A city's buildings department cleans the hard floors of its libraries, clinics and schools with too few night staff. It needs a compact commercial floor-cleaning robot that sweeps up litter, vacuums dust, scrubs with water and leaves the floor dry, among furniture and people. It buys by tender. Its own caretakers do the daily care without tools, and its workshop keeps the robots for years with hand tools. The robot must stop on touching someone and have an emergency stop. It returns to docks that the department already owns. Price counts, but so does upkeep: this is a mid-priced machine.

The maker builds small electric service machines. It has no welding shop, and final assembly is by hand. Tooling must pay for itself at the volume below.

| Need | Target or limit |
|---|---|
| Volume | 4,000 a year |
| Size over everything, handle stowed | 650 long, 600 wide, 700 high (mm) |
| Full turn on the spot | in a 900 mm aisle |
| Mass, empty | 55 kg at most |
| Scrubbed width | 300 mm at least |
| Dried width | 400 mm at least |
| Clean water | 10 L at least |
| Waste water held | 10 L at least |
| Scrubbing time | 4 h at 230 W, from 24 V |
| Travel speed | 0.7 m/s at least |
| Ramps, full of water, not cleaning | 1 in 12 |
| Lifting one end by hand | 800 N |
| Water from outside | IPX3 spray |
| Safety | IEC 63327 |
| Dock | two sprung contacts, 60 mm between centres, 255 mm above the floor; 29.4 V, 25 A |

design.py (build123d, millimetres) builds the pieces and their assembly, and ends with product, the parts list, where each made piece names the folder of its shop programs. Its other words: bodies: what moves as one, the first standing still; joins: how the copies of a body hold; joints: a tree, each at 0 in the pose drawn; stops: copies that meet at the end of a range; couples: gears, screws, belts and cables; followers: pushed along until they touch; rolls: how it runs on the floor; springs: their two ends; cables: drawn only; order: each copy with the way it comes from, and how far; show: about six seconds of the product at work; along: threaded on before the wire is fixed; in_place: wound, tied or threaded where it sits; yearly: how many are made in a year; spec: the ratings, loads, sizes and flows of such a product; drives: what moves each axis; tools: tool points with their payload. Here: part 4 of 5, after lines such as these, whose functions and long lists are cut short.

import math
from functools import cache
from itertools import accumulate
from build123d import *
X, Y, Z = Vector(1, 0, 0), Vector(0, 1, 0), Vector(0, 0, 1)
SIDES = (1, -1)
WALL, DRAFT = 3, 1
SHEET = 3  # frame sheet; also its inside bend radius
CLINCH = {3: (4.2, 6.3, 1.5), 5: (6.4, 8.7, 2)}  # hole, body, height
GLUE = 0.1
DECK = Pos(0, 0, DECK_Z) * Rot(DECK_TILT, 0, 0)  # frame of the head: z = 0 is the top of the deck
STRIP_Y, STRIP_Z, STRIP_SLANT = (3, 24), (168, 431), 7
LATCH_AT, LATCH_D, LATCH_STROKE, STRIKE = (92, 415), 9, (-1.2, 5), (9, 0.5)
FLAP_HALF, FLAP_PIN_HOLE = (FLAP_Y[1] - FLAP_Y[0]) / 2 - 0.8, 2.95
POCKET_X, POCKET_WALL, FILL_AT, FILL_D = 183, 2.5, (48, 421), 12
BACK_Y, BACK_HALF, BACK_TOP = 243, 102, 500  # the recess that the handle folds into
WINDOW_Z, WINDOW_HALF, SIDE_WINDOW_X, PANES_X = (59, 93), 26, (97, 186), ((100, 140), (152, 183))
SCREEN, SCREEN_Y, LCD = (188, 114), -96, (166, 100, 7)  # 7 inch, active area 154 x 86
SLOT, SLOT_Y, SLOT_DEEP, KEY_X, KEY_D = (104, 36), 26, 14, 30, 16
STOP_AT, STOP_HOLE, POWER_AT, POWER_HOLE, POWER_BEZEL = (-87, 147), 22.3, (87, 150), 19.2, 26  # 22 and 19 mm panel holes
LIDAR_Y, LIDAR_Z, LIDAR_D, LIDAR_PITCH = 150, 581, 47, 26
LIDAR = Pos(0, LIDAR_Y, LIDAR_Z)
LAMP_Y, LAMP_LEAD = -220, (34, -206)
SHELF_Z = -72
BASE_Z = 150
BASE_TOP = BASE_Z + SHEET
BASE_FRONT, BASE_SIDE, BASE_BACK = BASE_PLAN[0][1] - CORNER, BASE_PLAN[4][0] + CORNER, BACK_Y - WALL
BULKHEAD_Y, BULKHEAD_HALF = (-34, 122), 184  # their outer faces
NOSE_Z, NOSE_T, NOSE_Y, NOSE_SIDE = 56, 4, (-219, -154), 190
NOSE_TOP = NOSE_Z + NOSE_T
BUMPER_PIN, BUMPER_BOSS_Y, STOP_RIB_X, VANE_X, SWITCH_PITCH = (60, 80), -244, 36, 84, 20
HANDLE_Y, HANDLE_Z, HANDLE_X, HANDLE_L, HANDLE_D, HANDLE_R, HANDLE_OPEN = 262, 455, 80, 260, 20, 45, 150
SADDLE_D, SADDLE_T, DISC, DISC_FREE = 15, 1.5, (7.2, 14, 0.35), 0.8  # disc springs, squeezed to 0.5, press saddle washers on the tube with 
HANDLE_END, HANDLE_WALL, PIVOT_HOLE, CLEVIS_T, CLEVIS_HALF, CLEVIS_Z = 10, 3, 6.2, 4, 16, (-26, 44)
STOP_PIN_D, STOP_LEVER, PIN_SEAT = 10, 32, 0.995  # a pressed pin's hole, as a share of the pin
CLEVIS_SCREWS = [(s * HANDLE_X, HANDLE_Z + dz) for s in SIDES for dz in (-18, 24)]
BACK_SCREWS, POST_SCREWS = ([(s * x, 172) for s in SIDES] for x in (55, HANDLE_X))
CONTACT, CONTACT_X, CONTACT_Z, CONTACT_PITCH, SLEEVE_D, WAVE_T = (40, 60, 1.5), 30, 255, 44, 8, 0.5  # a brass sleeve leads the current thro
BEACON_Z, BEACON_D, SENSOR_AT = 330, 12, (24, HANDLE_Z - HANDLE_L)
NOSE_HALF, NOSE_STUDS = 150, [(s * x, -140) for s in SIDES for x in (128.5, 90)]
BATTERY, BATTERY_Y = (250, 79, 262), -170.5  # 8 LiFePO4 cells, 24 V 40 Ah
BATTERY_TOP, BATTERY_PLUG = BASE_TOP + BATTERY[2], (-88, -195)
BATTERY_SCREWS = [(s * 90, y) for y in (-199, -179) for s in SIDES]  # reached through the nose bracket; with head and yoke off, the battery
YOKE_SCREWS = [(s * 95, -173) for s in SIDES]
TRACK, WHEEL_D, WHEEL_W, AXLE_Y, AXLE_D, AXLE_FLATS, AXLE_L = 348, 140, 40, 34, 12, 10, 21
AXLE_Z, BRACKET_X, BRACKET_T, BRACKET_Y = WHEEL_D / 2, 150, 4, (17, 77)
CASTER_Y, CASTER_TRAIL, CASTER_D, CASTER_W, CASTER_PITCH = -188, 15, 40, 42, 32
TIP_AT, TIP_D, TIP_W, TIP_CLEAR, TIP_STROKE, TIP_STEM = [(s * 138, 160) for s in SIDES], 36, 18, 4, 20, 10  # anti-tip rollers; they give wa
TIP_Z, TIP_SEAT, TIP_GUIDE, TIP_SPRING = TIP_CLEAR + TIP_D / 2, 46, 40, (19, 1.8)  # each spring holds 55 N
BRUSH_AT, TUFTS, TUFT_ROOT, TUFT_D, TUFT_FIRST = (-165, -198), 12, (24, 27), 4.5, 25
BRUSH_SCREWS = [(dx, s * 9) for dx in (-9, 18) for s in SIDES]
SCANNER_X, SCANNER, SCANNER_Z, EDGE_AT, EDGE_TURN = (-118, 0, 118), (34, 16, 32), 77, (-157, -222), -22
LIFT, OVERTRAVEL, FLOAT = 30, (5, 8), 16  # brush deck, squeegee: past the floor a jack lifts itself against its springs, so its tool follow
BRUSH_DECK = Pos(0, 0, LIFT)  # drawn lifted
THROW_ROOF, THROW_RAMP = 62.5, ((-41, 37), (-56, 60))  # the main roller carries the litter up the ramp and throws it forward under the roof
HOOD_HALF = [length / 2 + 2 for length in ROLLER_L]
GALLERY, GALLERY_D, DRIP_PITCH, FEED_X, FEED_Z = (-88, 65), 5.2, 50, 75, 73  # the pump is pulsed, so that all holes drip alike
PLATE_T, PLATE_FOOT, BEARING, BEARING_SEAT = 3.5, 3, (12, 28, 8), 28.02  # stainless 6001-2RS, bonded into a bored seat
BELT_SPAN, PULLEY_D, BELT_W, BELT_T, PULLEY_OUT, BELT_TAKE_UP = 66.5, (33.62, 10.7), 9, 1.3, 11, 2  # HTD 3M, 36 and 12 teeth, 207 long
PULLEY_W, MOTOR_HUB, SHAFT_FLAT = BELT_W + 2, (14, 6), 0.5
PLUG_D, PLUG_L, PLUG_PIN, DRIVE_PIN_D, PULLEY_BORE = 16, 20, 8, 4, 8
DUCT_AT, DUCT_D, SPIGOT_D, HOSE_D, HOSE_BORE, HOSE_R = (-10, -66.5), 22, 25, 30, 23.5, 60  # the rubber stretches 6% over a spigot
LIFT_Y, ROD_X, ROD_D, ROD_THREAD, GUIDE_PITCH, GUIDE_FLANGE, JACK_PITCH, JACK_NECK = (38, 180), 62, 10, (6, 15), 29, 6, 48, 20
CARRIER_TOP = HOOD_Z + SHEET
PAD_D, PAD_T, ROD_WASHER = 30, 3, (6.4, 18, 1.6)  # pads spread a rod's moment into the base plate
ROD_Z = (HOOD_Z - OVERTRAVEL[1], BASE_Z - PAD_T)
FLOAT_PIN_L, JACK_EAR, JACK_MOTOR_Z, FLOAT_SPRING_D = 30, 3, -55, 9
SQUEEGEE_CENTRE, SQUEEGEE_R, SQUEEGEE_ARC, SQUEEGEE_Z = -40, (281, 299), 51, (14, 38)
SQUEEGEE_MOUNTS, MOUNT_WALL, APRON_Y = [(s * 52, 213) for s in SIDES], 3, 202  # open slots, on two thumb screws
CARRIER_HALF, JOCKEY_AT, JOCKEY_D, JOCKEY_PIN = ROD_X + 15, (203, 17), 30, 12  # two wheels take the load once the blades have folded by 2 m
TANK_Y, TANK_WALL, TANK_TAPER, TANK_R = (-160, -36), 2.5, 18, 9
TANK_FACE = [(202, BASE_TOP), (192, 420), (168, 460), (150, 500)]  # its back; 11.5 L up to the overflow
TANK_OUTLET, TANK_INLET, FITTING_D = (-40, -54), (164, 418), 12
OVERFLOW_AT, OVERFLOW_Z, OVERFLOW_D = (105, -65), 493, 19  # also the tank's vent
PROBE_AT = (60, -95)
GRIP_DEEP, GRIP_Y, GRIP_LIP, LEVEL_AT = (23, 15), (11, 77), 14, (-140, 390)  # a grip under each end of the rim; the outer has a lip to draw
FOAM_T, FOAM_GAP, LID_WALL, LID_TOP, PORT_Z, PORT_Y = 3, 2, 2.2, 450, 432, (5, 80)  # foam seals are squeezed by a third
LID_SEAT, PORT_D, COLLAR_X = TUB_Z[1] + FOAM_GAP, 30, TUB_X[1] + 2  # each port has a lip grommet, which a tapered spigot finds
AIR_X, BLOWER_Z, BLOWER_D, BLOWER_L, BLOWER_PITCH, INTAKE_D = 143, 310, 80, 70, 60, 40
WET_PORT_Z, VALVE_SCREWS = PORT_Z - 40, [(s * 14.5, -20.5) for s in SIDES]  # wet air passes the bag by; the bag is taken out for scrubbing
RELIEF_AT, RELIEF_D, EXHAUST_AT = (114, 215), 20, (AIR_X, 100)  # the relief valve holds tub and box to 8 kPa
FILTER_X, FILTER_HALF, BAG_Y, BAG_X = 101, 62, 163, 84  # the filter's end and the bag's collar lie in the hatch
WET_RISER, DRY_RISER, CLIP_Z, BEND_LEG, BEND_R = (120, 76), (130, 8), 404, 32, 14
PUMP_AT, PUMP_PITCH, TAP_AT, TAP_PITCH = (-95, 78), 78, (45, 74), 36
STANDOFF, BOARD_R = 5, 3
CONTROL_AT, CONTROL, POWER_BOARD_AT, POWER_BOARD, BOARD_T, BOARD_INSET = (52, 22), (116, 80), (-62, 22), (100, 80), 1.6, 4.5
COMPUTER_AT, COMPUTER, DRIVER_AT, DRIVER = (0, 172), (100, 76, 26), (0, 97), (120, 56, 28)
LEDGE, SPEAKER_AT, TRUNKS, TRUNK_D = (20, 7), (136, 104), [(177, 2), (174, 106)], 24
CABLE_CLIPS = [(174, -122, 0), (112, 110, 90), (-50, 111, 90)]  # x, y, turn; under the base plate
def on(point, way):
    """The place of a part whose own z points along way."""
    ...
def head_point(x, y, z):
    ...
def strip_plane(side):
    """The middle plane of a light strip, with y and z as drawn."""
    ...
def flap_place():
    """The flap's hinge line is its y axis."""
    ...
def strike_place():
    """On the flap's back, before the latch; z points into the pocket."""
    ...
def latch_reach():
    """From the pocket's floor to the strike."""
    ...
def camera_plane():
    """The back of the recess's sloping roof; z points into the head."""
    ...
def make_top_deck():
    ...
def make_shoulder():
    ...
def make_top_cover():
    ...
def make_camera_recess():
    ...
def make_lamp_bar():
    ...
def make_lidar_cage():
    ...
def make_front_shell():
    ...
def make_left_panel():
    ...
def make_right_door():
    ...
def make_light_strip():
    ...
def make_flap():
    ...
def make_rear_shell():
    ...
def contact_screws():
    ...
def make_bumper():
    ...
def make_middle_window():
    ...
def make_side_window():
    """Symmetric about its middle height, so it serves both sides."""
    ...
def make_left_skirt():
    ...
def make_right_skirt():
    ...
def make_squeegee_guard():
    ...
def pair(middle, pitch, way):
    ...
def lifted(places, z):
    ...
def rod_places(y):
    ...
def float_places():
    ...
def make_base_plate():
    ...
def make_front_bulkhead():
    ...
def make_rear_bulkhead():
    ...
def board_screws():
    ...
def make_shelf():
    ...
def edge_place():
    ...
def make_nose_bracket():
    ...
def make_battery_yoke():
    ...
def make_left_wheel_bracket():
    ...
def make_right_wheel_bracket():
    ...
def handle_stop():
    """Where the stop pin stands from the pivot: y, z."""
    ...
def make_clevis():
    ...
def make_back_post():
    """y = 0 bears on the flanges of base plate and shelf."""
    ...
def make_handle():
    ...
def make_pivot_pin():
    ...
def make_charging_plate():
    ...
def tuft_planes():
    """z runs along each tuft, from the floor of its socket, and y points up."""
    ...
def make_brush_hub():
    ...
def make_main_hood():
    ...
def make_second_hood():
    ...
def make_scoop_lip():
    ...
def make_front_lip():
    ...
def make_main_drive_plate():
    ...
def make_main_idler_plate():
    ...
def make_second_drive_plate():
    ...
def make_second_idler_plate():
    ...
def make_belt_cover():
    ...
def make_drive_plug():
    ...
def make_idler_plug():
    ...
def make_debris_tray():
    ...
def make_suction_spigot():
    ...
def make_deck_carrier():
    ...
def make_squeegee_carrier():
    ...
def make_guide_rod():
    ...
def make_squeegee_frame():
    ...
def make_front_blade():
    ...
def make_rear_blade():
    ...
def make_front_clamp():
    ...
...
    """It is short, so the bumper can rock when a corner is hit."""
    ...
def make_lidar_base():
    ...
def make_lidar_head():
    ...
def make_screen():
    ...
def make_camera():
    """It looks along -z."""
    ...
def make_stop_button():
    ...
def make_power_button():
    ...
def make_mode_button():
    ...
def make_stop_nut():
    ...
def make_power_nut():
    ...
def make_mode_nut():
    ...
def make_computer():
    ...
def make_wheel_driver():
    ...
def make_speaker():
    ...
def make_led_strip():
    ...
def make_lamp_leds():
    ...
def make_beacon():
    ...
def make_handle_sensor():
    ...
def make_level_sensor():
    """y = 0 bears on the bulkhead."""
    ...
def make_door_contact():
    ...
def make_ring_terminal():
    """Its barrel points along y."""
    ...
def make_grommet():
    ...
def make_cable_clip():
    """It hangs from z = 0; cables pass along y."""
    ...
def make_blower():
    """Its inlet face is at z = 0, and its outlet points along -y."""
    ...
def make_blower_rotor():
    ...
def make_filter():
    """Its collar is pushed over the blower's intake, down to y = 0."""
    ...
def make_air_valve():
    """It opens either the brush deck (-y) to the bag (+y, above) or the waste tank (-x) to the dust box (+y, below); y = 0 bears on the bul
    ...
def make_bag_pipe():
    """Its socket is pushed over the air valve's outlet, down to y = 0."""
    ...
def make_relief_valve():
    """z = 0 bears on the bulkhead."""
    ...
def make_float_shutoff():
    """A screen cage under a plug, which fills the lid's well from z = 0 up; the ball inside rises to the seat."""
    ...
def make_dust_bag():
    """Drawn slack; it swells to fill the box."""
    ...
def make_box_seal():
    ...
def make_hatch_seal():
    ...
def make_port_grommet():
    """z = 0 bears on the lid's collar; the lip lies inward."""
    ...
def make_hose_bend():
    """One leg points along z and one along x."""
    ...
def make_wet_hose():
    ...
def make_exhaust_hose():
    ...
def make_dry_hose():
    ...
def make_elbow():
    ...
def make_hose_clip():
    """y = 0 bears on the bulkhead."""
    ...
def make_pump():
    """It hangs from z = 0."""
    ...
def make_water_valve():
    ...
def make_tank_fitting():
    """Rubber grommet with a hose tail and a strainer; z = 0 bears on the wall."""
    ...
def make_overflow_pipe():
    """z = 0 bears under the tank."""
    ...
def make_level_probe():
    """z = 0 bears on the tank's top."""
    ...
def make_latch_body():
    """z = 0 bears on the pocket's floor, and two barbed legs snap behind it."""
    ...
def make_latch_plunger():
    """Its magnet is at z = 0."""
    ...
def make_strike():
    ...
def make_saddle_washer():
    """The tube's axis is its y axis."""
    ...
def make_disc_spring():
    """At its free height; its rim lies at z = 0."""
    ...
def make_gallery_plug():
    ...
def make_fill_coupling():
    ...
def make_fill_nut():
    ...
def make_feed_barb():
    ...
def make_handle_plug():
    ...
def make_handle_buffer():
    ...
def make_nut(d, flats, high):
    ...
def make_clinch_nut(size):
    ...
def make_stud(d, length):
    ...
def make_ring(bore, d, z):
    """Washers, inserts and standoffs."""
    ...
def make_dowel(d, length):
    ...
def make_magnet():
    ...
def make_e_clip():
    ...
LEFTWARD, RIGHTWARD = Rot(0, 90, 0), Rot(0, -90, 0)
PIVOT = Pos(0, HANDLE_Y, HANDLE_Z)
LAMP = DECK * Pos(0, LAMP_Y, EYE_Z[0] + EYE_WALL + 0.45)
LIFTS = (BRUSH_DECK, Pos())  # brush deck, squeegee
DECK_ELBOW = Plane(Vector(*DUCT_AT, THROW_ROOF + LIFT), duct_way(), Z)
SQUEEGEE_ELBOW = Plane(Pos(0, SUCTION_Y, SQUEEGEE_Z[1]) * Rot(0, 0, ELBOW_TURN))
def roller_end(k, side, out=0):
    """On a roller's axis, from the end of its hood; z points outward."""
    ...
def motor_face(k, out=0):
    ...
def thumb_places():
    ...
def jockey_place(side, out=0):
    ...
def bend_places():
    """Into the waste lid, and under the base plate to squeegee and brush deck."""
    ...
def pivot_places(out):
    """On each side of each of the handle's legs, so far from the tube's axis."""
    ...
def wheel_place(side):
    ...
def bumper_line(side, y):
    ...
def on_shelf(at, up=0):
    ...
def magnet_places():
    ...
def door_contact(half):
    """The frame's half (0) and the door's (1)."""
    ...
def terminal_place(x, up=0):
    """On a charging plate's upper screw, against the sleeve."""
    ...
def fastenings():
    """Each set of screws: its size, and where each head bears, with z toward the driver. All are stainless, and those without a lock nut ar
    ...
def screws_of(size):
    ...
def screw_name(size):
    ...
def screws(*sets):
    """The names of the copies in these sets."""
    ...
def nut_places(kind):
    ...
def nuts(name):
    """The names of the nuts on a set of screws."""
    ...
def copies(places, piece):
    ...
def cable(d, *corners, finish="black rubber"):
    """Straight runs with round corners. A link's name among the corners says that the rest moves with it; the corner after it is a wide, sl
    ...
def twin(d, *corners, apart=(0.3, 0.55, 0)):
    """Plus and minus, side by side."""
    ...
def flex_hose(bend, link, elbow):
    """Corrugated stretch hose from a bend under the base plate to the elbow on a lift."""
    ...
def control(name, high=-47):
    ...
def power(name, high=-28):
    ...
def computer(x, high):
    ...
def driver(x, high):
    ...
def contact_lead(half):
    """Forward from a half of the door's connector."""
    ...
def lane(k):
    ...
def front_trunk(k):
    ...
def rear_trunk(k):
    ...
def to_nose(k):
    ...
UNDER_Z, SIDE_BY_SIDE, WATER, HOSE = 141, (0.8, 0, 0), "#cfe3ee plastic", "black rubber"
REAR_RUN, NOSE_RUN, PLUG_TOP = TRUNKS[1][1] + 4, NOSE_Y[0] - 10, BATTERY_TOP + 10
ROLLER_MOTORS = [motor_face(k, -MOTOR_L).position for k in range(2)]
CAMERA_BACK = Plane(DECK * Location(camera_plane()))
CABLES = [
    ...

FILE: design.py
    *[cable(4, Plane(terminal_place(x)).from_local_coords((0, 17, 3)), (x, BASE_BACK - 6.2, 308), (x - 12, 212 - 4 * k, 340), (-118 - 5 * k, 212 - 4 * k, 400), (-134 - 4 * k, 200 - 3 * k, 524), (-128 - 5 * k, 120, 516), (-132 - 5 * k, 0, 508),
            (-106 - 5 * k, -163, 506), (BATTERY_PLUG[0] - 11 - 5 * k, BATTERY_PLUG[1], 448), (BATTERY_PLUG[0] - 11 - 5 * k, BATTERY_PLUG[1], PLUG_TOP), finish=colour)
      for k, (x, colour) in enumerate(((CONTACT_X, "red rubber"), (-CONTACT_X, "black rubber")))],
    cable(3, (BATTERY_PLUG[0] + 11, BATTERY_PLUG[1], PLUG_TOP), (BATTERY_PLUG[0] + 11, BATTERY_PLUG[1], 452), (-79, -164, 507), head_point(-78, -50, -18), head_point(-76, 70, -14), head_point(-30, 112, -13), head_point(50, 112, -13),
          head_point(74, 128, -44), head_point(*POWER_AT, -44), head_point(*POWER_AT, -WALL - 22)),
    *twin(4.5, *power("wheels", -28), *driver(8, -28)[::-1], apart=SIDE_BY_SIDE),
    cable(6, *power("control", -36), *control("supply", -36)[::-1]),
    cable(4, *power("computer", -38), head_point(-58, 58, -30), *computer(-40, -28)[::-1]),
    cable(3, *power("stop", -45), head_point(-66, 74, -45), head_point(-70, 100, -44), head_point(-112, 130, -52), head_point(-112, 186, -58), head_point(STOP_AT[0], 186, -58), head_point(*STOP_AT, -58), head_point(*STOP_AT, -38)),
    cable(3, *driver(-52, -37), head_point(-58, 120, -37), head_point(-58, 192, -48), head_point(STOP_AT[0] + 6, 192, -53), head_point(STOP_AT[0] + 6, STOP_AT[1], -53), head_point(STOP_AT[0] + 6, STOP_AT[1], -38)),
    cable(3, *control("driver", -38), *driver(-12, -38)[::-1]),
    cable(3, *control("computer", -34), *computer(40, -32)[::-1]),
    *[cable(2, *control(f"{name} key", -45), head_point(s * 82, 2, -45), head_point(s * 82, SLOT_Y, -45), head_point(s * KEY_X, SLOT_Y, -45), head_point(s * KEY_X, SLOT_Y, -SLOT_DEEP - 22)) for name, s in (("left", 1), ("right", -1))],
    cable(3, *control("waste level", -42), head_point(-8, -26, -44), head_point(-122, -26, -48), (-160, -20, 486), (-160, -28.5, 452), (LEVEL_AT[0], -28.5, 425), (LEVEL_AT[0], -28.5, LEVEL_AT[1] + 8.5)),
    cable(3, *control("clean level", -39), head_point(10, -24, -38), (PROBE_AT[0], -62, 518), (*PROBE_AT, 518), (*PROBE_AT, TANK_FACE[-1][1] + 5)),
    cable(3, *computer(-4, -22), head_point(0, 60, -22), head_point(-64, 54, -24), head_point(-64, -24, -26), head_point(0, -40, -26), head_point(0, -70, -26), head_point(0, -70, -WALL - LCD[2])),
    cable(4, *computer(-22, -26), head_point(-8, 60, -27), head_point(-8, -30, -24), head_point(-8, -140, -19), CAMERA_BACK.from_local_coords((-8, -6, 20))),
    cable(3, *computer(18, -36), head_point(24, 200, -34), head_point(-8, 200, -34), LIDAR.position + Vector(0, -12, -32), LIDAR.position + Vector(0, -12, 0)),
    *twin(1.5, head_point(COMPUTER[0] / 2, 150, SHELF_Z + 12), head_point(95, 150, SHELF_Z + 12), head_point(105, SPEAKER_AT[1], SHELF_Z + 20), head_point(SPEAKER_AT[0] - 9, SPEAKER_AT[1], SHELF_Z + 20)),
    *twin(1.5, *control("lamp", -38), head_point(8, -50, -22), head_point(50, -150, -22), head_point(82, -180, -28), head_point(82, -196, -90), head_point(*LAMP_LEAD, -90), head_point(*LAMP_LEAD, -71), head_point(LAMP_LEAD[0], LAMP_Y + 6.5, -71)),
    *[cable(3, *control(name), head_point(112 + 4 * k, 90, -52), head_point(114 + 4 * k, 160, -60), (133 + 3 * k, 203 - 3 * k, 522), (104 + 4 * k, 216, 440), (x, 214, z + 25), (x, 216, z), (x, BASE_BACK - deep, z))
      for k, (name, x, z, deep) in enumerate((("dock", 0, BEACON_Z, 12), ("handle", *SENSOR_AT, 6)))],
    cable(5, *control("blower", -36), head_point(120, 54, -40), (163, 66, 500), (172, 66, 455), (174, 66, 366), (AIR_X - 4, 66, 366), (AIR_X - 4, 66, BLOWER_Z + BLOWER_D / 2 - 8)),
    cable(3, *control("air valve"), head_point(100, 30, -44), head_point(125, 46, -48), (166, 72, 498), (170, 80, 470), (AIR_X, 96, 468), (AIR_X, 96, PORT_Z + 19)),
    *twin(1.5, *control("left light", -40), head_point(108, 9, -43), (166, 20, 490), (192, 14, 460), (201.5, 14, 434), (202.5, 14, STRIP_Z[1] - 12)),
    *twin(1.5, *control("right light", -40), head_point(-108, 9, -43), (-166, 36, 490), *contact_lead(0)[::-1], apart=(0, 0, 0.6)),
    *twin(1.5, *contact_lead(1), (-201.5, 14, 440), (-202.5, 14, STRIP_Z[1] - 12), apart=(0, 0.45, -0.45)),
    cable(5, *control("main roller", -40), *front_trunk(0), (150, -112, UNDER_Z), "brush deck", (-35, -116, 138), ROLLER_MOTORS[0] + Vector(34, 0, 10), ROLLER_MOTORS[0] + Z * 8),
    cable(5, *control("second roller", -40), *front_trunk(1), (150, -30, UNDER_Z), (100, -34, UNDER_Z + 3), "brush deck", (0, -30, 142), ROLLER_MOTORS[1] + Vector(25, 0, 8), ROLLER_MOTORS[1] + Z * 8),
    cable(4, *control("side brush"), *to_nose(2), (170, -170, 104), (-108, -170, 104), (-108, BRUSH_AT[1], 104), (-108, BRUSH_AT[1], NOSE_TOP + 24.5)),
    cable(3, *control("lidars"), *to_nose(3), (SCANNER_X[2], -190, 108), (SCANNER_X[2], NOSE_RUN + 2, 108), (SCANNER_X[2], NOSE_RUN + 2, SCANNER_Z + SCANNER[2] / 2)),
    *[cable(3, (a - SCANNER[0] / 2, NOSE_RUN, 66), (b + SCANNER[0] / 2, NOSE_RUN, 66)) for a, b in zip(SCANNER_X[:0:-1], SCANNER_X[-2::-1])],
    cable(3, (SCANNER_X[0] - SCANNER[0] / 2, NOSE_RUN + 3, 66), Plane(edge_place()).from_local_coords((11, 0, 7))),
    *[cable(3, *control(f"{name} bumper"), *to_nose(4 + k), (140, -182 - 4 * k, 112), (s * (VANE_X - 5), -186, 112), (s * (VANE_X - 5), NOSE_Y[0] - 8, 108), (s * (VANE_X - 5), NOSE_Y[0] - 8, BUMPER_PIN[1] + 7))
      for k, (name, s) in enumerate((("left", 1), ("right", -1)))],
    *[cable(6, *driver(x, -24), head_point(80, 50, -28), *rear_trunk(k)[:-1], *way, (s * 108, 112, AXLE_Z), (s * 108, AXLE_Y, AXLE_Z), (s * (BRACKET_X - AXLE_L + 3), AXLE_Y, AXLE_Z))
      for k, x, s, way in ((0, 46, 1, [Vector(*TRUNKS[1], AXLE_Z) + lane(0)]), (1, 28, -1, [rear_trunk(1)[-1], (-108, 112, UNDER_Z)]))],
    cable(4, *control("deck jack"), *rear_trunk(2), (70, REAR_RUN - 6, UNDER_Z), "deck float", (45, 100, BASE_Z + JACK_MOTOR_Z), (12.5, 92, BASE_Z + JACK_MOTOR_Z)),
    cable(4, *control("squeegee jack"), *rear_trunk(3), (80, REAR_RUN + 8, UNDER_Z), "squeegee float", (45, 128, BASE_Z + JACK_MOTOR_Z), (12.5, 128, BASE_Z + JACK_MOTOR_Z)),
    cable(4, *control("pump"), *rear_trunk(4), (-142, REAR_RUN, UNDER_Z), (-142, PUMP_AT[1], 130), (PUMP_AT[0] - 32, PUMP_AT[1], 130)),
    cable(3, *control("water valve"), *rear_trunk(5), (TAP_AT[0], REAR_RUN, 134), (TAP_AT[0], TAP_AT[1] + 11, 134)),
    cable(6, (POCKET_X - 12, FILL_AT[0] - FILL_D / 2, FILL_AT[1]), (POCKET_X - 12, 25, FILL_AT[1]), (TANK_INLET[0], -5, TANK_INLET[1]), (TANK_INLET[0], TANK_Y[1] + 16, TANK_INLET[1]), finish=WATER),
    cable(6, (*TANK_OUTLET, BASE_TOP - 16), (*TANK_OUTLET, 112), (-29, 10, 106), (-29, 43, 106), (-28, PUMP_AT[1] - 12, BASE_Z - 28), (PUMP_AT[0] + 44, PUMP_AT[1] - 12, BASE_Z - 28), finish=WATER),
    cable(6, (PUMP_AT[0] + 44, PUMP_AT[1] + 12, BASE_Z - 28), (-36, 90, BASE_Z - 28), (-6, 84, 131), (13, TAP_AT[1], BASE_Z - 27), (TAP_AT[0] - 23, TAP_AT[1], BASE_Z - 28), finish=WATER),
    cable(6, (TAP_AT[0] + 23, TAP_AT[1], BASE_Z - 28), (92, TAP_AT[1], BASE_Z - 28), (92, 20, 143), "brush deck", (FEED_X, GALLERY[0], 143), (FEED_X, GALLERY[0], FEED_Z + LIFT + 13), finish=WATER),
    flex_hose(bend_places()[2], "brush deck", DECK_ELBOW),
    flex_hose(bend_places()[1], "squeegee", SQUEEGEE_ELBOW),
]


if __name__ == "__main__":
    rollers, ends = range(2), [(k, s) for k in range(2) for s in (-1, 1)]
    rods = [p for y in LIFT_Y for p in rod_places(y)]
    assembly = Compound(children=[
        make_base_plate(),  # Base plate-1
        make_front_bulkhead(),  # Front bulkhead-1
        make_rear_bulkhead(),  # Rear bulkhead-1
        DECK * make_shelf(),  # Shelf-1
        make_nose_bracket(),  # Nose bracket-1
        make_battery_yoke(),  # Battery yoke-1
        Pos(0, BATTERY_Y, BASE_TOP) * make_battery(),  # Battery-1
        *copies([Pos(x, BASE_BACK - SHEET, 0) for x, _ in POST_SCREWS], make_back_post()),  # Back post
        *copies([on(p, -Z) for p in lifted(NOSE_STUDS, BASE_TOP)], make_stud(5, 14)),  # Stud
        *copies([Pos(*p, BASE_Z) for p in TRUNKS], make_grommet()),  # Grommet
        *copies([Pos(x, y, BASE_Z) * Rot(0, 0, turn) for x, y, turn in CABLE_CLIPS], make_cable_clip()),  # Cable clip

        make_front_shell(),  # Front shell-1
        make_rear_shell(),  # Rear shell-1
        make_left_panel(),  # Left panel-1
        make_right_door(),  # Right door-1
        make_left_skirt(),  # Left skirt-1
        make_right_skirt(),  # Right skirt-1
        make_squeegee_guard(),  # Squeegee guard-1
        *copies(magnet_places(), make_magnet()),  # Magnet
        *copies([Location(strip_plane(s)) for s in SIDES], make_light_strip()),  # Light strip
        *copies([Location(strip_plane(s)) * Pos(0, 0, -s * (WALL / 2 + GLUE + 1) - 1) for s in SIDES], make_led_strip()),  # Status LEDs
        *copies([door_contact(half) for half in range(2)], make_door_contact()),  # Door contact
        flap_place() * make_flap(),  # Flap-1
        *copies([flap_place() * on((0, s * (FLAP_HALF - 4), 0), Y * s) for s in SIDES], make_dowel(3, 8)),  # Flap pin
        Pos(POCKET_X, *FILL_AT) * LEFTWARD * make_fill_coupling(),  # Fill coupling-1
        Pos(POCKET_X - POCKET_WALL, *FILL_AT) * RIGHTWARD * make_fill_nut(),  # Fill nut-1
        Pos(POCKET_X, *LATCH_AT) * LEFTWARD * make_latch_body(),  # Latch body-1
        Pos(POCKET_X + latch_reach(), *LATCH_AT) * LEFTWARD * make_latch_plunger(),  # Latch plunger-1
        strike_place() * make_strike(),  # Latch strike-1

        DECK * make_top_deck(),  # Top deck-1
        DECK * make_top_cover(),  # Top cover-1
        DECK * make_shoulder(),  # Shoulder-1
        DECK * make_camera_recess(),  # Camera recess-1
        LAMP * make_lamp_bar(),  # Lamp bar-1
        LAMP * Pos(0, 4.5, 0) * make_lamp_leds(),  # Lamp LEDs-1
        DECK * Location(camera_plane()) * Pos(0, 0, GLUE) * make_camera(),  # Camera-1
        DECK * Pos(0, SCREEN_Y, 0) * make_screen(),  # Screen-1
        LIDAR * make_lidar_cage(),  # Lidar cage-1
        LIDAR * make_lidar_base(),  # Lidar base-1
        LIDAR * make_lidar_head(),  # Lidar head-1
        DECK * Pos(*STOP_AT, 0) * make_stop_button(),  # Stop button-1
        DECK * Pos(*STOP_AT, -2 * WALL - 3) * make_stop_nut(),  # Stop nut-1
        DECK * Pos(*POWER_AT, -WALL) * make_power_button(),  # Power button-1
        DECK * Pos(*POWER_AT, -2 * WALL - 3) * make_power_nut(),  # Power nut-1
        *copies([DECK * Pos(s * KEY_X, SLOT_Y, -SLOT_DEEP) for s in SIDES], make_mode_button()),  # Mode button
        *copies([DECK * Pos(s * KEY_X, SLOT_Y, -SLOT_DEEP - 5.5) for s in SIDES], make_mode_nut()),  # Mode nut

        on_shelf(CONTROL_AT, STANDOFF) * make_control_board(),  # Control board-1
        on_shelf(POWER_BOARD_AT, STANDOFF) * make_power_board(),  # Power board-1
        *copies([on_shelf(p, -SHEET) for p in board_screws()], make_ring(3, CLINCH[3][0], (0, SHEET + STANDOFF))),  # Standoff
        on_shelf(COMPUTER_AT) * make_computer(),  # Computer-1
        on_shelf(DRIVER_AT) * make_wheel_driver(),  # Wheel driver-1
        on_shelf(SPEAKER_AT) * make_speaker(),  # Speaker-1

        make_left_wheel_bracket(),  # Left wheel bracket-1
        make_right_wheel_bracket(),  # Right wheel bracket-1
        *copies([wheel_place(s) for s in SIDES], make_wheel_stator()),  # Wheel stator
        *copies([wheel_place(s) for s in SIDES], make_wheel_rotor()),  # Wheel
        *copies([wheel_place(s) * on(-Z * BRACKET_T, -Z) for s in SIDES], make_nut(AXLE_D, 18, 14.4)),  # Axle nut
        Pos(0, CASTER_Y, 0) * make_caster_plate(),  # Caster plate-1
        Pos(0, CASTER_Y, 0) * make_caster_fork(),  # Caster fork-1
        Pos(0, CASTER_Y - CASTER_TRAIL, CASTER_D / 2) * LEFTWARD * make_caster_wheels(),  # Caster wheels-1
        *copies([Pos(*at, 0) for at in TIP_AT], make_tip_fork()),  # Anti-tip fork
        *copies([Pos(*at, TIP_Z) * LEFTWARD for at in TIP_AT], make_tip_roller()),  # Anti-tip roller
        *copies([Pos(*at, TIP_SEAT) for at in TIP_AT], make_tip_spring()),  # Anti-tip spring
        *copies([Pos(*at, BASE_Z) * Rot(180, 0, 0) for at in TIP_AT], make_tip_guide()),  # Anti-tip guide

        Pos(*BRUSH_AT, NOSE_TOP) * make_brush_gearmotor(),  # Brush gearmotor-1
        Pos(*BRUSH_AT, NOSE_TOP) * make_brush_shaft(),  # Brush shaft-1
        Pos(*BRUSH_AT, 0) * make_brush_hub(),  # Brush hub-1
        *copies([Pos(*BRUSH_AT, 0) * Location(plane) for plane in tuft_planes()], make_tuft()),  # Tuft

        make_bumper(),  # Bumper-1
        make_middle_window(),  # Middle window-1

        *copies([Pos(), Pos(0, 0, sum(WINDOW_Z)) * Rot(0, 180, 0)], make_side_window()),  # Side window
        *copies([bumper_line(s, BUMPER_BOSS_Y) for s in SIDES], make_ring(6, 7, (-12, 0))),  # Insert
        *copies([bumper_line(s, BUMPER_BOSS_Y) for s in SIDES], make_bumper_pin()),  # Bumper pin
        *copies([bumper_line(s, BUMPER_BOSS_Y) for s in SIDES], make_bumper_spring()),  # Bumper spring
        *copies([bumper_line(s, NOSE_Y[0] - 1) for s in SIDES], make_bumper_bush()),  # Bumper bush
        *copies([Pos(s * VANE_X, NOSE_Y[0], BUMPER_PIN[1]) for s in SIDES], make_bumper_switch()),  # Bumper switch
        *copies([Pos(x, NOSE_Y[0], SCANNER_Z) for x in SCANNER_X], make_scanner()),  # Obstacle lidar
        edge_place() * make_edge_lidar(),  # Edge lidar-1

        *copies([Pos(*p, ROD_Z[0]) for p in rods], make_guide_rod()),  # Guide rod
        *copies([on((*p, ROD_Z[0]), -Z) for p in rods] + [Pos(*at, BASE_TOP) for at in TIP_AT], make_ring(*ROD_WASHER[:2], (0, ROD_WASHER[2]))),  # Rod washer
        *copies([Pos(*p, ROD_Z[0]) for p in rods[:2]], make_ring(ROD_D + 0.2, ROD_WASHER[1], (0, OVERTRAVEL[1] - OVERTRAVEL[0]))),  # Rod spacer
        *copies([Pos(*p, z) for z in (ROD_Z[1], BASE_TOP) for p in rods], make_ring(ROD_WASHER[0], PAD_D, (0, PAD_T))),  # Rod pad
        *copies([LIFTS[k // 2] * Pos(*p, CARRIER_TOP) for k, p in enumerate(rods)], make_linear_bearing()),  # Linear bearing
        *copies([Pos(0, y, BASE_Z) * Rot(0, 0, 180 * k) for k, y in enumerate(LIFT_Y)], make_jack()),  # Jack
        *copies([lift * Pos(0, y, CARRIER_TOP) for lift, y in zip(LIFTS, LIFT_Y)], make_jack_ram()),  # Jack ram
        *copies([on(p, -Z) for p in lifted(float_places(), BASE_Z)], make_float_pin()),  # Float pin
        *copies([on(p, -Z) for p in lifted(float_places(), BASE_Z)], make_float_spring()),  # Float spring

        BRUSH_DECK * make_deck_carrier(),  # Deck carrier-1
        BRUSH_DECK * make_main_hood(),  # Main hood-1
        BRUSH_DECK * make_second_hood(),  # Second hood-1
        BRUSH_DECK * make_main_drive_plate(),  # Main drive plate-1
        BRUSH_DECK * make_main_idler_plate(),  # Main idler plate-1
        BRUSH_DECK * make_second_drive_plate(),  # Second drive plate-1
        BRUSH_DECK * make_second_idler_plate(),  # Second idler plate-1
        BRUSH_DECK * make_debris_tray(),  # Debris tray-1
        BRUSH_DECK * make_scoop_lip(),  # Scoop lip-1
        BRUSH_DECK * make_front_lip(),  # Front lip-1
        BRUSH_DECK * Pos(*DUCT_AT, THROW_ROOF) * make_suction_spigot(),  # Suction spigot-1
        BRUSH_DECK * Pos(FEED_X, GALLERY[0], FEED_Z) * make_feed_barb(),  # Feed barb-1
        *copies([BRUSH_DECK * on((s * (HOOD_HALF[0] - 3.2), *GALLERY), -X * s) for s in SIDES], make_gallery_plug()),  # Gallery plug
        *copies(thumb_places(), make_thumb_screw(4, 12)),  # Thumb screw
        roller_end(0, -1, -HOOD_HALF[0]) * make_main_roller(),  # Main roller-1
        roller_end(1, -1, -HOOD_HALF[1]) * make_second_roller(),  # Second roller-1
        *copies([roller_end(k, s) for k, s in ends], make_bearing_outer()),  # Bearing outer
        *copies([roller_end(k, s) for k, s in ends], make_bearing_inner()),  # Bearing inner
        *copies([roller_end(k, -1) for k in rollers], make_drive_plug()),  # Drive plug
        *copies([roller_end(k, 1) for k in rollers], make_idler_plug()),  # Idler plug
        *copies([roller_end(k, -1) * on((0, -12, -PLUG_PIN), Y) for k in rollers], make_dowel(DRIVE_PIN_D, 24)),  # Drive pin
        *copies([roller_end(k, -1, PULLEY_OUT) for k in rollers], make_roller_pulley()),  # Roller pulley
        *copies([roller_end(k, -1, PULLEY_OUT + 1) for k in rollers], make_belt()),  # Belt
        *copies([roller_end(k, -1, PLATE_T) for k in rollers], make_belt_cover()),  # Belt cover
        *copies([motor_face(k) for k in rollers], make_roller_motor()),  # Roller motor
        *copies([motor_face(k) for k in rollers], make_roller_motor_rotor()),  # Roller motor rotor
        *copies([motor_face(k, PULLEY_OUT) for k in rollers], make_motor_pulley()),  # Motor pulley

        make_squeegee_carrier(),  # Squeegee carrier-1
        make_squeegee_frame(),  # Squeegee frame-1
        make_front_blade(),  # Front blade-1
        make_rear_blade(),  # Rear blade-1
        make_front_clamp(),  # Front clamp-1
        make_rear_clamp(),  # Rear clamp-1
        *copies([on((*at, SQUEEGEE_Z[1] - WALL), -Z) for at in SQUEEGEE_MOUNTS], make_thumb_screw(5, 25)),  # Squeegee screw
        *copies([jockey_place(s) for s in SIDES], make_wheel_pin()),  # Wheel pin
        *copies([jockey_place(s, JOCKEY_PIN / 2) for s in SIDES], make_squeegee_wheel()),  # Squeegee wheel
        Location(DECK_ELBOW) * make_elbow(),  # Elbow-1
        Location(SQUEEGEE_ELBOW) * make_elbow(),  # Elbow-2

        make_clean_tank(),  # Clean tank-1
        *copies([on(at, -way) for at, way, _ in tank_ports()[:2]], make_tank_fitting()),  # Tank fitting
        Pos(*OVERFLOW_AT, BASE_TOP) * make_overflow_pipe(),  # Overflow pipe-1
        Pos(*PROBE_AT, TANK_FACE[-1][1]) * make_level_probe(),  # Level probe-1
        Pos(*PUMP_AT, BASE_Z) * make_pump(),  # Pump-1
        Pos(*TAP_AT, BASE_Z) * make_water_valve(),  # Water valve-1
        make_waste_tub(),  # Waste tub-1
        Pos(0, 0, LID_SEAT - FOAM_T) * make_lid_gasket(),  # Lid gasket-1
        make_waste_lid(),  # Waste lid-1
        *copies([Pos(COLLAR_X, y, PORT_Z) * LEFTWARD for y in PORT_Y], make_port_grommet()),  # Port grommet
        Pos(0, 0, LID_SEAT) * make_float_shutoff(),  # Float shut-off-1
        Pos(LEVEL_AT[0], BULKHEAD_Y[0] + SHEET, LEVEL_AT[1]) * make_level_sensor(),  # Level sensor-1
        make_dust_box(),  # Dust box-1
        make_box_seal(),  # Box seal-1
        make_dust_bag(),  # Dust bag-1
        make_bag_hatch(),  # Bag hatch-1
        make_hatch_seal(),  # Hatch seal-1
        Pos(FILTER_X, BULKHEAD_Y[1], BLOWER_Z) * make_filter(),  # Filter-1
        Pos(AIR_X, BULKHEAD_Y[1] - SHEET, BLOWER_Z) * Rot(90, 0, 0) * make_blower(),  # Blower-1
        Pos(AIR_X, BULKHEAD_Y[1] - SHEET, BLOWER_Z) * Rot(90, 0, 0) * make_blower_rotor(),  # Blower rotor-1
        Pos(AIR_X, BULKHEAD_Y[1] - SHEET, PORT_Z) * make_air_valve(),  # Air valve-1
        Pos(AIR_X, BULKHEAD_Y[1] + 4, PORT_Z) * make_bag_pipe(),  # Bag pipe-1
        on((RELIEF_AT[0], BULKHEAD_Y[1] - SHEET, RELIEF_AT[1]), -Y) * make_relief_valve(),  # Relief valve-1
        *copies([Location(plane) for plane in bend_places()], make_hose_bend()),  # Hose bend
        make_exhaust_hose(),  # Exhaust hose-1
        make_wet_hose(),  # Wet hose-1
        make_dry_hose(),  # Dry hose-1
        Pos(WET_RISER[0], BULKHEAD_Y[0] + SHEET, CLIP_Z) * make_hose_clip(),  # Hose clip-1

        PIVOT * make_handle(),  # Handle-1
        *copies([PIVOT * Pos(s * HANDLE_X, 0, HANDLE_END) for s in SIDES], make_handle_plug()),  # Handle plug
        *copies([PIVOT * Pos(s * HANDLE_X, 0, 0) for s in SIDES], make_clevis()),  # Clevis
        *copies([on((x, BASE_BACK, z), Y) for x, z in CLEVIS_SCREWS], make_ring(4.2, SLEEVE_D, (0, WALL))),  # Clevis sleeve
        *copies([PIVOT * on((s * (HANDLE_X - CLEVIS_HALF), 0, 0), -X * s) for s in SIDES], make_pivot_pin()),  # Pivot pin
        *copies([PIVOT * on((s * (HANDLE_X + CLEVIS_HALF + 0.25), 0, 0), X * s) for s in SIDES], make_e_clip()),  # Pivot clip
        *copies(pivot_places(0), make_saddle_washer()),  # Pivot washer
        *copies(pivot_places(CLEVIS_HALF - CLEVIS_T - DISC_FREE), make_disc_spring()),  # Disc spring
        *copies([PIVOT * on((s * HANDLE_X - CLEVIS_HALF, *handle_stop()), X) for s in SIDES], make_dowel(STOP_PIN_D, 2 * CLEVIS_HALF)),  # Stop pin
        on((0, BACK_Y, HANDLE_Z - HANDLE_L), Y) * make_handle_buffer(),  # Handle buffer-1
        Pos(SENSOR_AT[0], BASE_BACK - GLUE, SENSOR_AT[1]) * make_handle_sensor(),  # Handle sensor-1
        on((0, BASE_BACK, BEACON_Z), Y) * make_beacon(),  # Dock receiver-1
        *copies([Pos(s * CONTACT_X, BACK_Y, CONTACT_Z) * Rot(-90, 0, 0) for s in SIDES], make_charging_plate()),  # Charging plate
        *copies([on((x, BASE_BACK, z), -Y) for x, z in contact_screws()[::2]] + [terminal_place(s * CONTACT_X, 0.8 + WAVE_T) for s in SIDES], make_nut(4, 7, 3.2)),  # Contact nut
        *copies([terminal_place(s * CONTACT_X) for s in SIDES], make_ring(4.2, SLEEVE_D, (-WALL, 0))),  # Contact sleeve
        *copies([terminal_place(s * CONTACT_X, 0.8) for s in SIDES], make_ring(4.3, 9, (0, WAVE_T))),  # Contact washer
        *copies([terminal_place(s * CONTACT_X) for s in SIDES], make_ring_terminal()),  # Ring terminal

        *screws_of("ISO7380 M5x8"),  # Screw M5x8
        *screws_of("ISO7380 M5x10"),  # Screw M5x10
        *screws_of("ISO7380 M5x12"),  # Screw M5x12
        *screws_of("ISO7380 M6x12"),  # Screw M6x12
        *screws_of("ISO7380 M6x20"),  # Screw M6x20
        *screws_of("ISO7380 M4x8"),  # Screw M4x8
        *screws_of("ISO7380 M4x10"),  # Screw M4x10
        *screws_of("ISO7380 M4x12"),  # Screw M4x12
        *screws_of("ISO7380 M4x20"),  # Screw M4x20
        *screws_of("ISO7380 M4x35"),  # Screw M4x35
        *screws_of("ISO7380 M3x6"),  # Screw M3x6
        *screws_of("ISO7380 M3x8"),  # Screw M3x8
        *screws_of("ISO7380 M3x12"),  # Screw M3x12
        *screws_of("ISO4026 M3x4"),  # Set screw M3x4
        *screws_of("ISO4026 M4x6"),  # Set screw M4x6
        *screws_of("TAPPING 3.5x13"),  # Tapping screw 3.5x13
        *copies(nut_places("Clinch nut M5") + [Pos(*at, CARRIER_TOP) for at in SQUEEGEE_MOUNTS], make_clinch_nut(5)),  # Clinch nut M5
        *copies(nut_places("Clinch nut M3"), make_clinch_nut(3)),  # Clinch nut M3
        *copies(nut_places("Lock nut M4"), make_nut(4, 7, 5)),  # Lock nut M4
        *copies([Pos(*p, BASE_TOP) for p in float_places()] + [on(p, -Z) for p in lifted(NOSE_STUDS, BASE_Z - NOSE_T)] + [jockey_place(s, -SHEET) * Rot(180, 0, 0) for s in SIDES], make_nut(5, 8, 6.2)),  # Lock nut M5
    ])


# ================================================================ product
def made(material, finish, *names):
    return {name: {"folder": name.lower().replace(" ", "_").replace("-", "_"), "material": material, "finish": finish} for name in names}


def bought(name, grams, finish="black plastic", material="ABS", **more):
    return {"bought": name, "grams": grams, "finish": finish, "material": material, **more}


def tapped(d, places, way, depth, male=False):
    pitch = {3: 0.5, 4: 0.7, 5: 0.8, 6: 1, 12: 1.75}[d] if d < 12 else 1
    return [{"male": male, "d": d, "pitch": pitch, "from": list(Vector(p)), "to": list(Vector(p) + way * depth)} for p in places]


def some(name, *numbers):
    return [f"{name}-{n}" for n in numbers]


def one(*names):
    return [f"{name}-1" for name in names]


def put(what, way=None, travel=30):
    return {"put": what} | ({"from": list(way), "travel": travel} if way else {})


def drive_in(*sets, then=None):
    """Steps that put in sets of screws, one step for each direction; then is the way out from a closed place."""
    steps = {}
    for name in sets:
        size, places = fastenings()[name]
        for copy, place in zip(screws(name), places):
            way, out = tuple(round(v, 4) + 0 for v in Plane(place).z_dir), float(size.split("x")[1]) + 1
            steps.setdefault(way, {"put": [], "path": [list(Vector(way) * out), list(then)]} if then else put([], way, out))["put"].append(copy)
    return list(steps.values())


def group(name, *steps):
    return {"group": name, "steps": list(steps)}


def hinge(name, carrier, at, axis, **more):
    return {"name": name, "type": "hinge", "on": carrier, "moves": name, "at": list(at), "axis": list(axis), **more}


def slide(name, carrier, at, axis, travel, **more):
    return {"name": name, "type": "slide", "on": carrier, "moves": name, "at": list(at), "axis": list(axis), "range": travel, **more}


ROLLERS, LIFTED, FLOATS = ("main", "second"), ("brush deck", "squeegee"), ("deck float", "squeegee float")
TIPS, JOCKEYS = ("left anti-tip", "right anti-tip"), ("left squeegee wheel", "right squeegee wheel")
ON_FLOOR = (-LIFT, 0)  # where each lift sets its tool down
CLINCHED = {"Front bulkhead": (nuts("bulkheads")[:3], nuts("shelf")[:2]), "Rear bulkhead": (nuts("bulkheads")[3:], nuts("shelf")[2:]),
            "Left wheel bracket": (nuts("wheels")[:3],), "Right wheel bracket": (nuts("wheels")[3:],), "Shelf": (nuts("shelf units") + nuts("head locks") + some("Standoff", *range(1, 9)),),
            "Squeegee carrier": (some("Clinch nut M5", *[len(nut_places("Clinch nut M5")) + n for n in (1, 2)]),)}


def clinch(piece, *ways):
    """A sheet with its pressed-in nuts."""
    return [put(one(piece)), *[put(what, way, 12) for what, way in zip(CLINCHED[piece], ways)]]


def hood_steps(k):
    """A hood with its roller, motor and belt."""
    kind, n = ROLLERS[k].title(), k + 1
    plate = lambda end, b, way: [put(one(f"{kind} {end} plate")), put([f"Bearing outer-{b}", f"Bearing inner-{b}"], way, 12), put([f"{end.title()} plug-{n}"], way, 30)]
    return [
        group(f"drive end {n}", *plate("drive", 2 * n - 1, X), put([f"Drive pin-{n}"], Y, 26), put([f"Roller motor-{n}", f"Roller motor rotor-{n}"], X, 30), *drive_in(f"motor {k}"),
              put([f"Roller pulley-{n}", f"Motor pulley-{n}"], -X, 20), put(screws(f"roller pulley {k}"), -Z), put(screws(f"motor pulley {k}"), Z), {"put": [f"Belt-{n}"], "in_place": "wound"},
              put([f"Belt cover-{n}"], -X), *drive_in(f"cover {k}")),
        group(f"idler end {n}", *plate("idler", 2 * n, -X)),
        group(f"hood {n}", put(one(f"{kind} hood")), *([] if k else [put([f"Gallery plug-{i}"], X * s, 14) for i, s in enumerate(SIDES, 1)] + [put(one("Scoop lip", "Front lip"), X, 340)]),
              put([f"@drive end {n}"], -X, 80), *drive_in(f"plates {k}"), put(one(f"{kind} roller"), X, 340), put([f"@idler end {n}"], X, 30), put(some("Thumb screw", *((3,) if k else (1, 2))), X, 13)),
    ]


def jack_steps(n):
    both_of = lambda name: some(name, 2 * n - 1, 2 * n)
    return [group(f"jack {n}", put([f"Jack-{n}", f"Jack ram-{n}"]), put(both_of("Float pin"), -Z, 70), put(both_of("Float spring"), Z)), put([f"@jack {n}"], -Z), put(both_of("Lock nut M5"), Z, 10)]


def tip_steps(n):
    return [group(f"anti-tip {n}", put([f"Anti-tip fork-{n}", f"Anti-tip roller-{n}"]), put([f"Anti-tip spring-{n}"], Z, 110), put([f"Anti-tip guide-{n}"], Z, 45)),
            put([f"@anti-tip {n}"], -Z, 160), put([f"Rod washer-{n + 4}"], Z, 10), *drive_in(f"tip stem {n - 1}")]


def wheel_steps(n, side, name):
    return group(f"{name} wheel", *clinch(f"{name.title()} wheel bracket", -Z), put([f"Wheel stator-{n}", f"Wheel-{n}"], X * side, 60), put([f"Axle nut-{n}"], -X * side, 20))


STEEL, STAINLESS, GRAPHITE, SLATE, BLACK = "mild steel S235", "stainless steel 304", "#3b3b3d plastic", "#7d8396 paint", "#1c1c1e plastic"
HUB_MOTOR, CASTER_UNIT, BRUSH_UNIT = "brushless hub motor 5.5 inch 24 V 150 W with encoder and spring-applied 8 N m brake, IP65", "twin-wheel swivel castor 40 mm", "worm gear motor 24 V 12 W 150 rpm"
ROLLER_UNIT, JACK_UNIT = "brushless motor 42 mm 24 V 60 W 2400 rpm with driver", "self-locking lead screw actuator 24 V 200 N, 40 mm stroke, with limit switches"
TIP_UNIT, LATCH_UNIT = "rigid castor 36 mm on a 10 mm square stem, stainless", "magnetic push-push latch 9 mm"
LIDAR_UNIT, BLOWER_UNIT = "lidar with brushless scan motor, 360 degrees, 5 V 2 W", "brushless suction motor with fan, ducted outlet and driver, 24 V 150 W, 17 kPa"

product = {
    "name": "Floor-cleaning robot",
    "yearly": 4000,
    "pieces": {
        **made("structural steel S355", "zinc steel", "Base plate"),
        **made(STEEL, "zinc steel", "Front bulkhead", "Rear bulkhead", "Battery yoke"),
        **made(STEEL, "black paint", "Nose bracket"),
        **made("structural steel S355", "black paint", "Left wheel bracket", "Right wheel bracket"),
        **made("aluminium 5052-H32", "aluminium", "Shelf"),
        **made(STAINLESS, STAINLESS, "Clevis", "Pivot pin", "Bumper spring", "Float spring", "Anti-tip spring", "Deck carrier", "Squeegee carrier", "Front clamp", "Rear clamp"),
        **made("stainless steel 303", "stainless steel", "Drive plug", "Idler plug"),
        **made("stainless steel 316", "stainless steel", "Guide rod"),
        **made("brass C260", "nickel", "Charging plate"),
        **made("aluminium 6061-T6", "black anodised aluminium", "Handle"),
        **made("aluminium 6063-T6", "black anodised aluminium", "Main hood", "Second hood"),
        **made("aluminium 6061-T6", "aluminium", "Suction spigot", "Back post"),
        **made("aluminium A380", "#6d7488 paint", "Lidar cage"),
        **made("PC-ABS", "#4c4c4e plastic", "Top deck"),
        **made("PC-ABS", GRAPHITE, "Top cover", "Shoulder"),
        **made("ABS", GRAPHITE, "Front shell", "Dust box"),
        **made("ABS", SLATE, "Left panel", "Right door", "Flap", "Rear shell"),
        **made("ABS", "#2a2a2c plastic", "Bumper", "Left skirt", "Right skirt"),
        **made("ABS", "#48484a plastic", "Squeegee guard"),
        **made("PC", "#0c0c0e plastic", "Camera recess", "Middle window", "Side window"),
        **made("PC", "#55585e plastic", "Light strip", "Lamp bar"),
        **made("PC", "clear", "Bag hatch"),
        **made("PBT-GF30", BLACK, "Main drive plate", "Main idler plate", "Second drive plate", "Second idler plate"),
        **made("PA6-GF30", BLACK, "Squeegee frame"),
        **made("PP", BLACK, "Debris tray"),
        **made("ABS", BLACK, "Belt cover"),
        **made("rubber EPDM", "black rubber", "Scoop lip", "Front lip"),
        **made("PP", "#8a8d90 plastic", "Waste tub"),
        **made("ABS", "#8a8d90 plastic", "Waste lid"),
        **made("HDPE", "#e8e8e2 plastic", "Clean tank"),
        **made("PA6-GF30", "#d9b310 plastic", "Brush hub"),
        **made("rubber NR", "#d8121a rubber", "Front blade", "Rear blade"),
        **made("foam", "black rubber", "Lid gasket"),
        **made("FR4", "green", "Control board", "Power board"),
        "Battery": bought("LiFePO4 battery 24 V 40 Ah with protection, 60 A fuse, thermistor and switch input", 9000, threads=tapped(5, [(x, y - BATTERY_Y, 0) for x, y in BATTERY_SCREWS], Z, 10) + tapped(5, [(x, y - BATTERY_Y, BATTERY[2]) for x, y in YOKE_SCREWS], -Z, 10)),
        "Wheel stator": bought(HUB_MOTOR, 1700, "steel", "steel", threads=[{"male": True, "d": AXLE_D, "pitch": 1.75, "from": [0, 0, -AXLE_L], "to": [0, 0, -2]}]),
        "Wheel": bought(HUB_MOTOR, 1300, "#1a1a1a plastic", "aluminium"),
        "Caster plate": bought(CASTER_UNIT, 70, "zinc steel", "steel"),
        "Caster fork": bought(CASTER_UNIT, 150, "black paint", "steel"),
        "Caster wheels": bought(CASTER_UNIT, 70, "#2a2a2a plastic", "PA6"),
        "Anti-tip fork": bought(TIP_UNIT, 135, "stainless steel", STAINLESS, threads=tapped(ROD_THREAD[0], [(0, 0, BASE_TOP)], -Z, ROD_THREAD[1])),
        "Anti-tip roller": bought(TIP_UNIT, 20, "#2a2a2a plastic", "PA6"),
        "Anti-tip guide": bought("flanged polymer plain bearing for a 10 mm square shaft, 40 long", 35, "aluminium", "aluminium", threads=tapped(4, pair((0, 0, 0), GUIDE_PITCH, Y), Z, GUIDE_FLANGE)),
        "Squeegee wheel": bought("nylon wheel 30 x 10, bore 6", 8, "#2a2a2a plastic", "PA6"),
        "Brush gearmotor": bought(BRUSH_UNIT, 170, "zinc steel", "zinc", threads=tapped(3, lifted(BRUSH_SCREWS, 0), Z, 6)),
        "Brush shaft": bought(BRUSH_UNIT, 20, "steel", "steel", threads=tapped(3, [(0, 0, -19)], Z, 8)),
        "Tuft": bought("nylon bristle tuft 4.5 x 85 with anchor wire", 1, "#77777a plastic", "PA6"),
        "Main roller": bought("scrubbing roller brush 48 x 330", 260, "#30343c plastic", "PP"),
        "Second roller": bought("microfibre roller 48 x 244", 170, "#8d949c plastic", "PP"),
        "Roller motor": bought(ROLLER_UNIT, 380, "black paint", "aluminium", threads=tapped(3, motor_holes(), -Z, 6)),
        "Roller motor rotor": bought(ROLLER_UNIT, 90, "steel", "steel"),
        "Roller pulley": bought("HTD 3M pulley 36 teeth for a 9 mm belt, bore 8", 24, "aluminium", "aluminium", threads=tapped(4, [(-PULLEY_BORE / 2, 0, PULLEY_W / 2)], -X, 6)),
        "Motor pulley": bought("HTD 3M pulley 12 teeth for a 9 mm belt, bore 5", 5, "aluminium", "aluminium", threads=tapped(3, [(2.5, 0, -MOTOR_HUB[1] / 2)], X, 4.5)),
        "Belt": bought("toothed belt HTD 207-3M-9", 5, "black rubber", "rubber"),
        **{ring: {"bought": "BEARING 6001", "material": "stainless steel 420"} for ring in ("Bearing outer", "Bearing inner")},
        "Linear bearing": bought("flanged polymer linear plain bearing 10 x 19 x 55, dry-running, tapped flange", 40, "aluminium", "aluminium", threads=tapped(4, pair((0, 0, 0), GUIDE_PITCH, Y), Z, GUIDE_FLANGE)),
        "Jack": bought(JACK_UNIT, 260, "zinc steel", "zinc"),
        "Jack ram": bought(JACK_UNIT, 35, "stainless steel", STAINLESS, threads=tapped(5, [(0, 0, 0)], Z, 12)),
        "Bumper pin": bought("shoulder screw 8 x 90, M6", 42, "stainless steel", STAINLESS, threads=tapped(6, [(0, 0, 0)], -Z, 11, True)),
        "Float pin": bought("shoulder screw ISO 7379 6 x 30", 10, "stainless steel", STAINLESS, threads=tapped(5, [(0, 0, 0)], -Z, 9.5, True)),
        "Thumb screw": bought("knurled thumb screw DIN 653 M4 x 12", 6, "stainless steel", STAINLESS, threads=tapped(4, [(0, 0, 0)], -Z, 12, True)),
        "Squeegee screw": bought("knurled thumb screw DIN 653 M5 x 25", 13, "stainless steel", STAINLESS, threads=tapped(5, [(0, 0, 0)], -Z, 25, True)),
        "Wheel pin": bought("shoulder screw ISO 7379 6 x 12", 6, "stainless steel", STAINLESS, threads=tapped(5, [(0, 0, 0)], -Z, 9.5, True)),
        "Bumper bush": bought("flanged polymer sleeve 8.2 x 10 x 6", 1, "#d8d2b0 plastic", "acetal (POM)"),
        "Bumper switch": bought("slotted optical switch 5 V", 4),
        "Obstacle lidar": bought("solid-state line lidar 5 V 1 W", 25, "#0c0c0e plastic"),
        "Edge lidar": bought("edge-following laser sensor 5 V 0.5 W", 10, threads=tapped(3, [(s * 7, 0, 0) for s in SIDES], Z, 6)),
        "Lidar base": bought(LIDAR_UNIT, 70, "#0c0c0e plastic", threads=tapped(3, pair((0, 0, 0), LIDAR_PITCH, X), Z, 6)),
        "Lidar head": bought(LIDAR_UNIT, 30, "#0c0c0e plastic"),
        "Screen": bought("touchscreen 7 inch 1024 x 600, 5 V 3 W", 210, "#3f3f42 plastic", "glass"),
        "Camera": bought("colour and depth camera USB 5 V 3 W", 110, "#0c0c0e plastic", "aluminium"),
        "Stop button": bought("emergency stop switch 22 mm, 2 NC, IP65, with panel seal and nut", 45, "#e01018 plastic", threads=tapped(22, [(0, 0, 0)], -Z, 18, True)),
        "Stop nut": bought("panel nut M22x1", 4, threads=tapped(22, [(0, 0, 0)], Z, 3)),
        "Power button": bought("push switch 19 mm 24 V 3 A with ring light, IP67, with panel seal", 20, "#4c4c4e plastic", threads=tapped(19, [(0, 0, 0)], -Z, 18, True)),
        "Power nut": bought("panel nut M19x1", 4, "steel", "steel", threads=tapped(19, [(0, 0, 0)], Z, 3)),
        "Mode button": bought("push switch 16 mm 24 V, IP67, with an O-ring in its bezel", 12, "#2a2a2c plastic", threads=tapped(KEY_D, [(0, 0, 0)], -Z, 18, True)),
        "Mode nut": bought("panel nut M16x1", 3, "steel", "steel", threads=tapped(KEY_D, [(0, 0, 0)], Z, 3)),
        "Computer": bought("navigation computer 12 V 20 W with 4G, Wi-Fi, CAN and inertial sensor", 420, "black paint", "aluminium"),
        "Wheel driver": bought("dual brushless servo driver 24 V 2 x 15 A, CAN, with its own logic supply input, stop input and two brake outputs", 330, "black paint", "aluminium"),
        "Speaker": bought("speaker 4 ohm 3 W", 45),
        "Status LEDs": bought("LED strip 24 V 2 W", 6, "white plastic"),
        "Lamp LEDs": bought("LED strip 24 V 1 W", 2, "white plastic"),
        "Dock receiver": bought("infrared receiver 5 V", 5, "#0c0c0e plastic"),
        "Handle sensor": bought("capacitive proximity switch 5 V", 5),
        "Level sensor": bought("capacitive level sensor 5 V", 6),
        "Level probe": bought("capacitive level probe 5 V, 340 long, with tank grommet", 25, "black rubber", "rubber EPDM"),
        "Latch body": bought(LATCH_UNIT, 2, material="acetal (POM)"),
        "Latch plunger": bought(LATCH_UNIT, 1, material="acetal (POM)"),
        "Latch strike": bought("self-adhesive steel strike 9 x 0.5", 0.3, "zinc steel", "steel"),
        "Contact sleeve": bought("brass spacer 4.2 x 8 x 3", 1, "nickel", "brass"),
        "Clevis sleeve": bought("stainless steel spacer 4.2 x 8 x 3", 1, "stainless steel", STAINLESS),
        "Disc spring": bought("disc spring DIN 2093 C 14 x 7.2 x 0.35", 0.3, "stainless steel", STAINLESS, flexible=True),
        "Pivot washer": bought("nylon saddle washer M6 for 20 mm tube", 0.5, material="PA6"),
        "Door contact": bought("half of a two-pole spring-pin connector, 24 V 1 A", 2),
        "Ring terminal": bought("crimp ring terminal M4, 6 mm2", 1.5, "tin", "copper"),
        "Grommet": bought("rubber grommet 20 mm for a 24 mm hole", 2, "black rubber", "rubber EPDM"),
        "Cable clip": bought("self-adhesive cable clip 22 x 14", 2, material="PA6"),
        "Handle plug": bought("tube plug for 14 mm bore", 1, material="HDPE"),
        "Flap pin": bought("grooved pin ISO 8745 3 x 8, stainless A2", 0.5, "stainless steel", STAINLESS),
        "Handle buffer": bought("self-adhesive rubber buffer 14 x 9", 1, "black rubber", "rubber"),
        "Blower": bought(BLOWER_UNIT, 380, threads=tapped(4, pair((0, 0, 0), BLOWER_PITCH, Y), Z, 8)),
        "Blower rotor": bought(BLOWER_UNIT, 90, "aluminium", "aluminium"),
        "Filter": bought("washable HEPA filter cassette H13 124 x 96 with push-on collar", 80, "white plastic", "PP"),
        "Air valve": bought("two-channel changeover air valve 25 mm, 24 V 3 W", 170, material="PP", threads=tapped(4, [(x, 0, z) for x, z in VALVE_SCREWS], -Y, 8)),
        "Box seal": bought("self-adhesive EPDM foam tape 7 x 3", 4, "black rubber", "foam"),
        "Hatch seal": bought("self-adhesive rubber magnet tape 12 x 1.5", 45, "black rubber", "ferrite magnet"),
        "Dust bag": bought("fleece dust bag 6 L", 40, "white", "felt"),
        "Wet hose": bought("suction hose 25 mm", 90, "black rubber", "rubber EPDM"),
        "Dry hose": bought("suction hose 25 mm", 90, "black rubber", "rubber EPDM"),
        "Exhaust hose": bought("suction hose 25 mm", 35, "black rubber", "rubber EPDM"),
        "Hose bend": bought("hose connector elbow 25 mm", 10, material="PP"),
        "Bag pipe": bought("socket elbow 30 mm", 18, material="PP"),
        "Port grommet": bought("lip grommet for 25 mm pipe in a 30 mm hole", 2, "black rubber", "rubber EPDM"),
        "Float shut-off": bought("ball-float shut-off with ABS screen cage", 20),
        "Relief valve": bought("push-in vacuum relief valve 8 kPa for a 20 mm hole", 7, "black rubber", "rubber EPDM"),
        "Elbow": bought("hose elbow 25 mm", 16, "black rubber", "rubber EPDM"),
        "Hose clip": bought("stand-off pipe clip 30 mm", 10, material="PA6"),
        "Pump": bought("diaphragm water pump 24 V 6 W", 160),
        "Water valve": bought("solenoid water valve 24 V 3 W", 60),
        "Tank fitting": bought("tank grommet with 6 mm tail and strainer", 4, "black rubber", "rubber EPDM"),
        "Overflow pipe": bought("standpipe 16 mm with tank grommet", 30, "black rubber", "rubber EPDM"),
        "Gallery plug": bought("rubber plug for a 6 mm hole", 0.3, "black rubber", "rubber EPDM"),
        "Feed barb": bought("hose barb M5, 6 mm, with sealing washer", 3, "nickel", "brass", threads=tapped(5, [(0, 0, 0)], -Z, 5.5, True)),
        "Fill coupling": bought("quick water coupling with check valve, M12x1", 20, "nickel", "brass", threads=tapped(FILL_D, [(0, 0, 0)], -Z, 8, True)),
        "Fill nut": bought("panel nut M12x1", 3, "nickel", "brass", threads=tapped(FILL_D, [(0, 0, 0)], Z, 3)),
        "Rod washer": bought("washer DIN 9021 M6", 2.8, "stainless steel", STAINLESS),
        "Rod spacer": bought("nylon spacer 10.2 x 18 x 3", 0.6, "white plastic", "PA6"),
        "Rod pad": bought("penny washer 6.4 x 30 x 3", 16, "stainless steel", STAINLESS),
        **{name: {"bought": size} for name, size in {
            "Magnet": "MAGNET 10x3", "Drive pin": "ISO2338 4x24 A2", "Stop pin": "ISO2338 10x32 A2", "Standoff": "STANDOFF M3x8", "Insert": "INSERT M6x12",
            "Stud": "STUD M5x14", "Clinch nut M5": "CLINCH M5", "Clinch nut M3": "CLINCH M3"}.items()},
        **{name: {"bought": size, "material": STAINLESS} for name, size in {
            "Lock nut M5": "ISO7040 M5", "Lock nut M4": "ISO10511 M4", "Axle nut": "ISO7040 M12", "Contact nut": "ISO4032 M4", "Pivot clip": "DIN6799 5", "Contact washer": "DIN137 M4"}.items()},
        **{screw_name(size): {"bought": f"{size} A2"} for size, _ in fastenings().values()},
    },
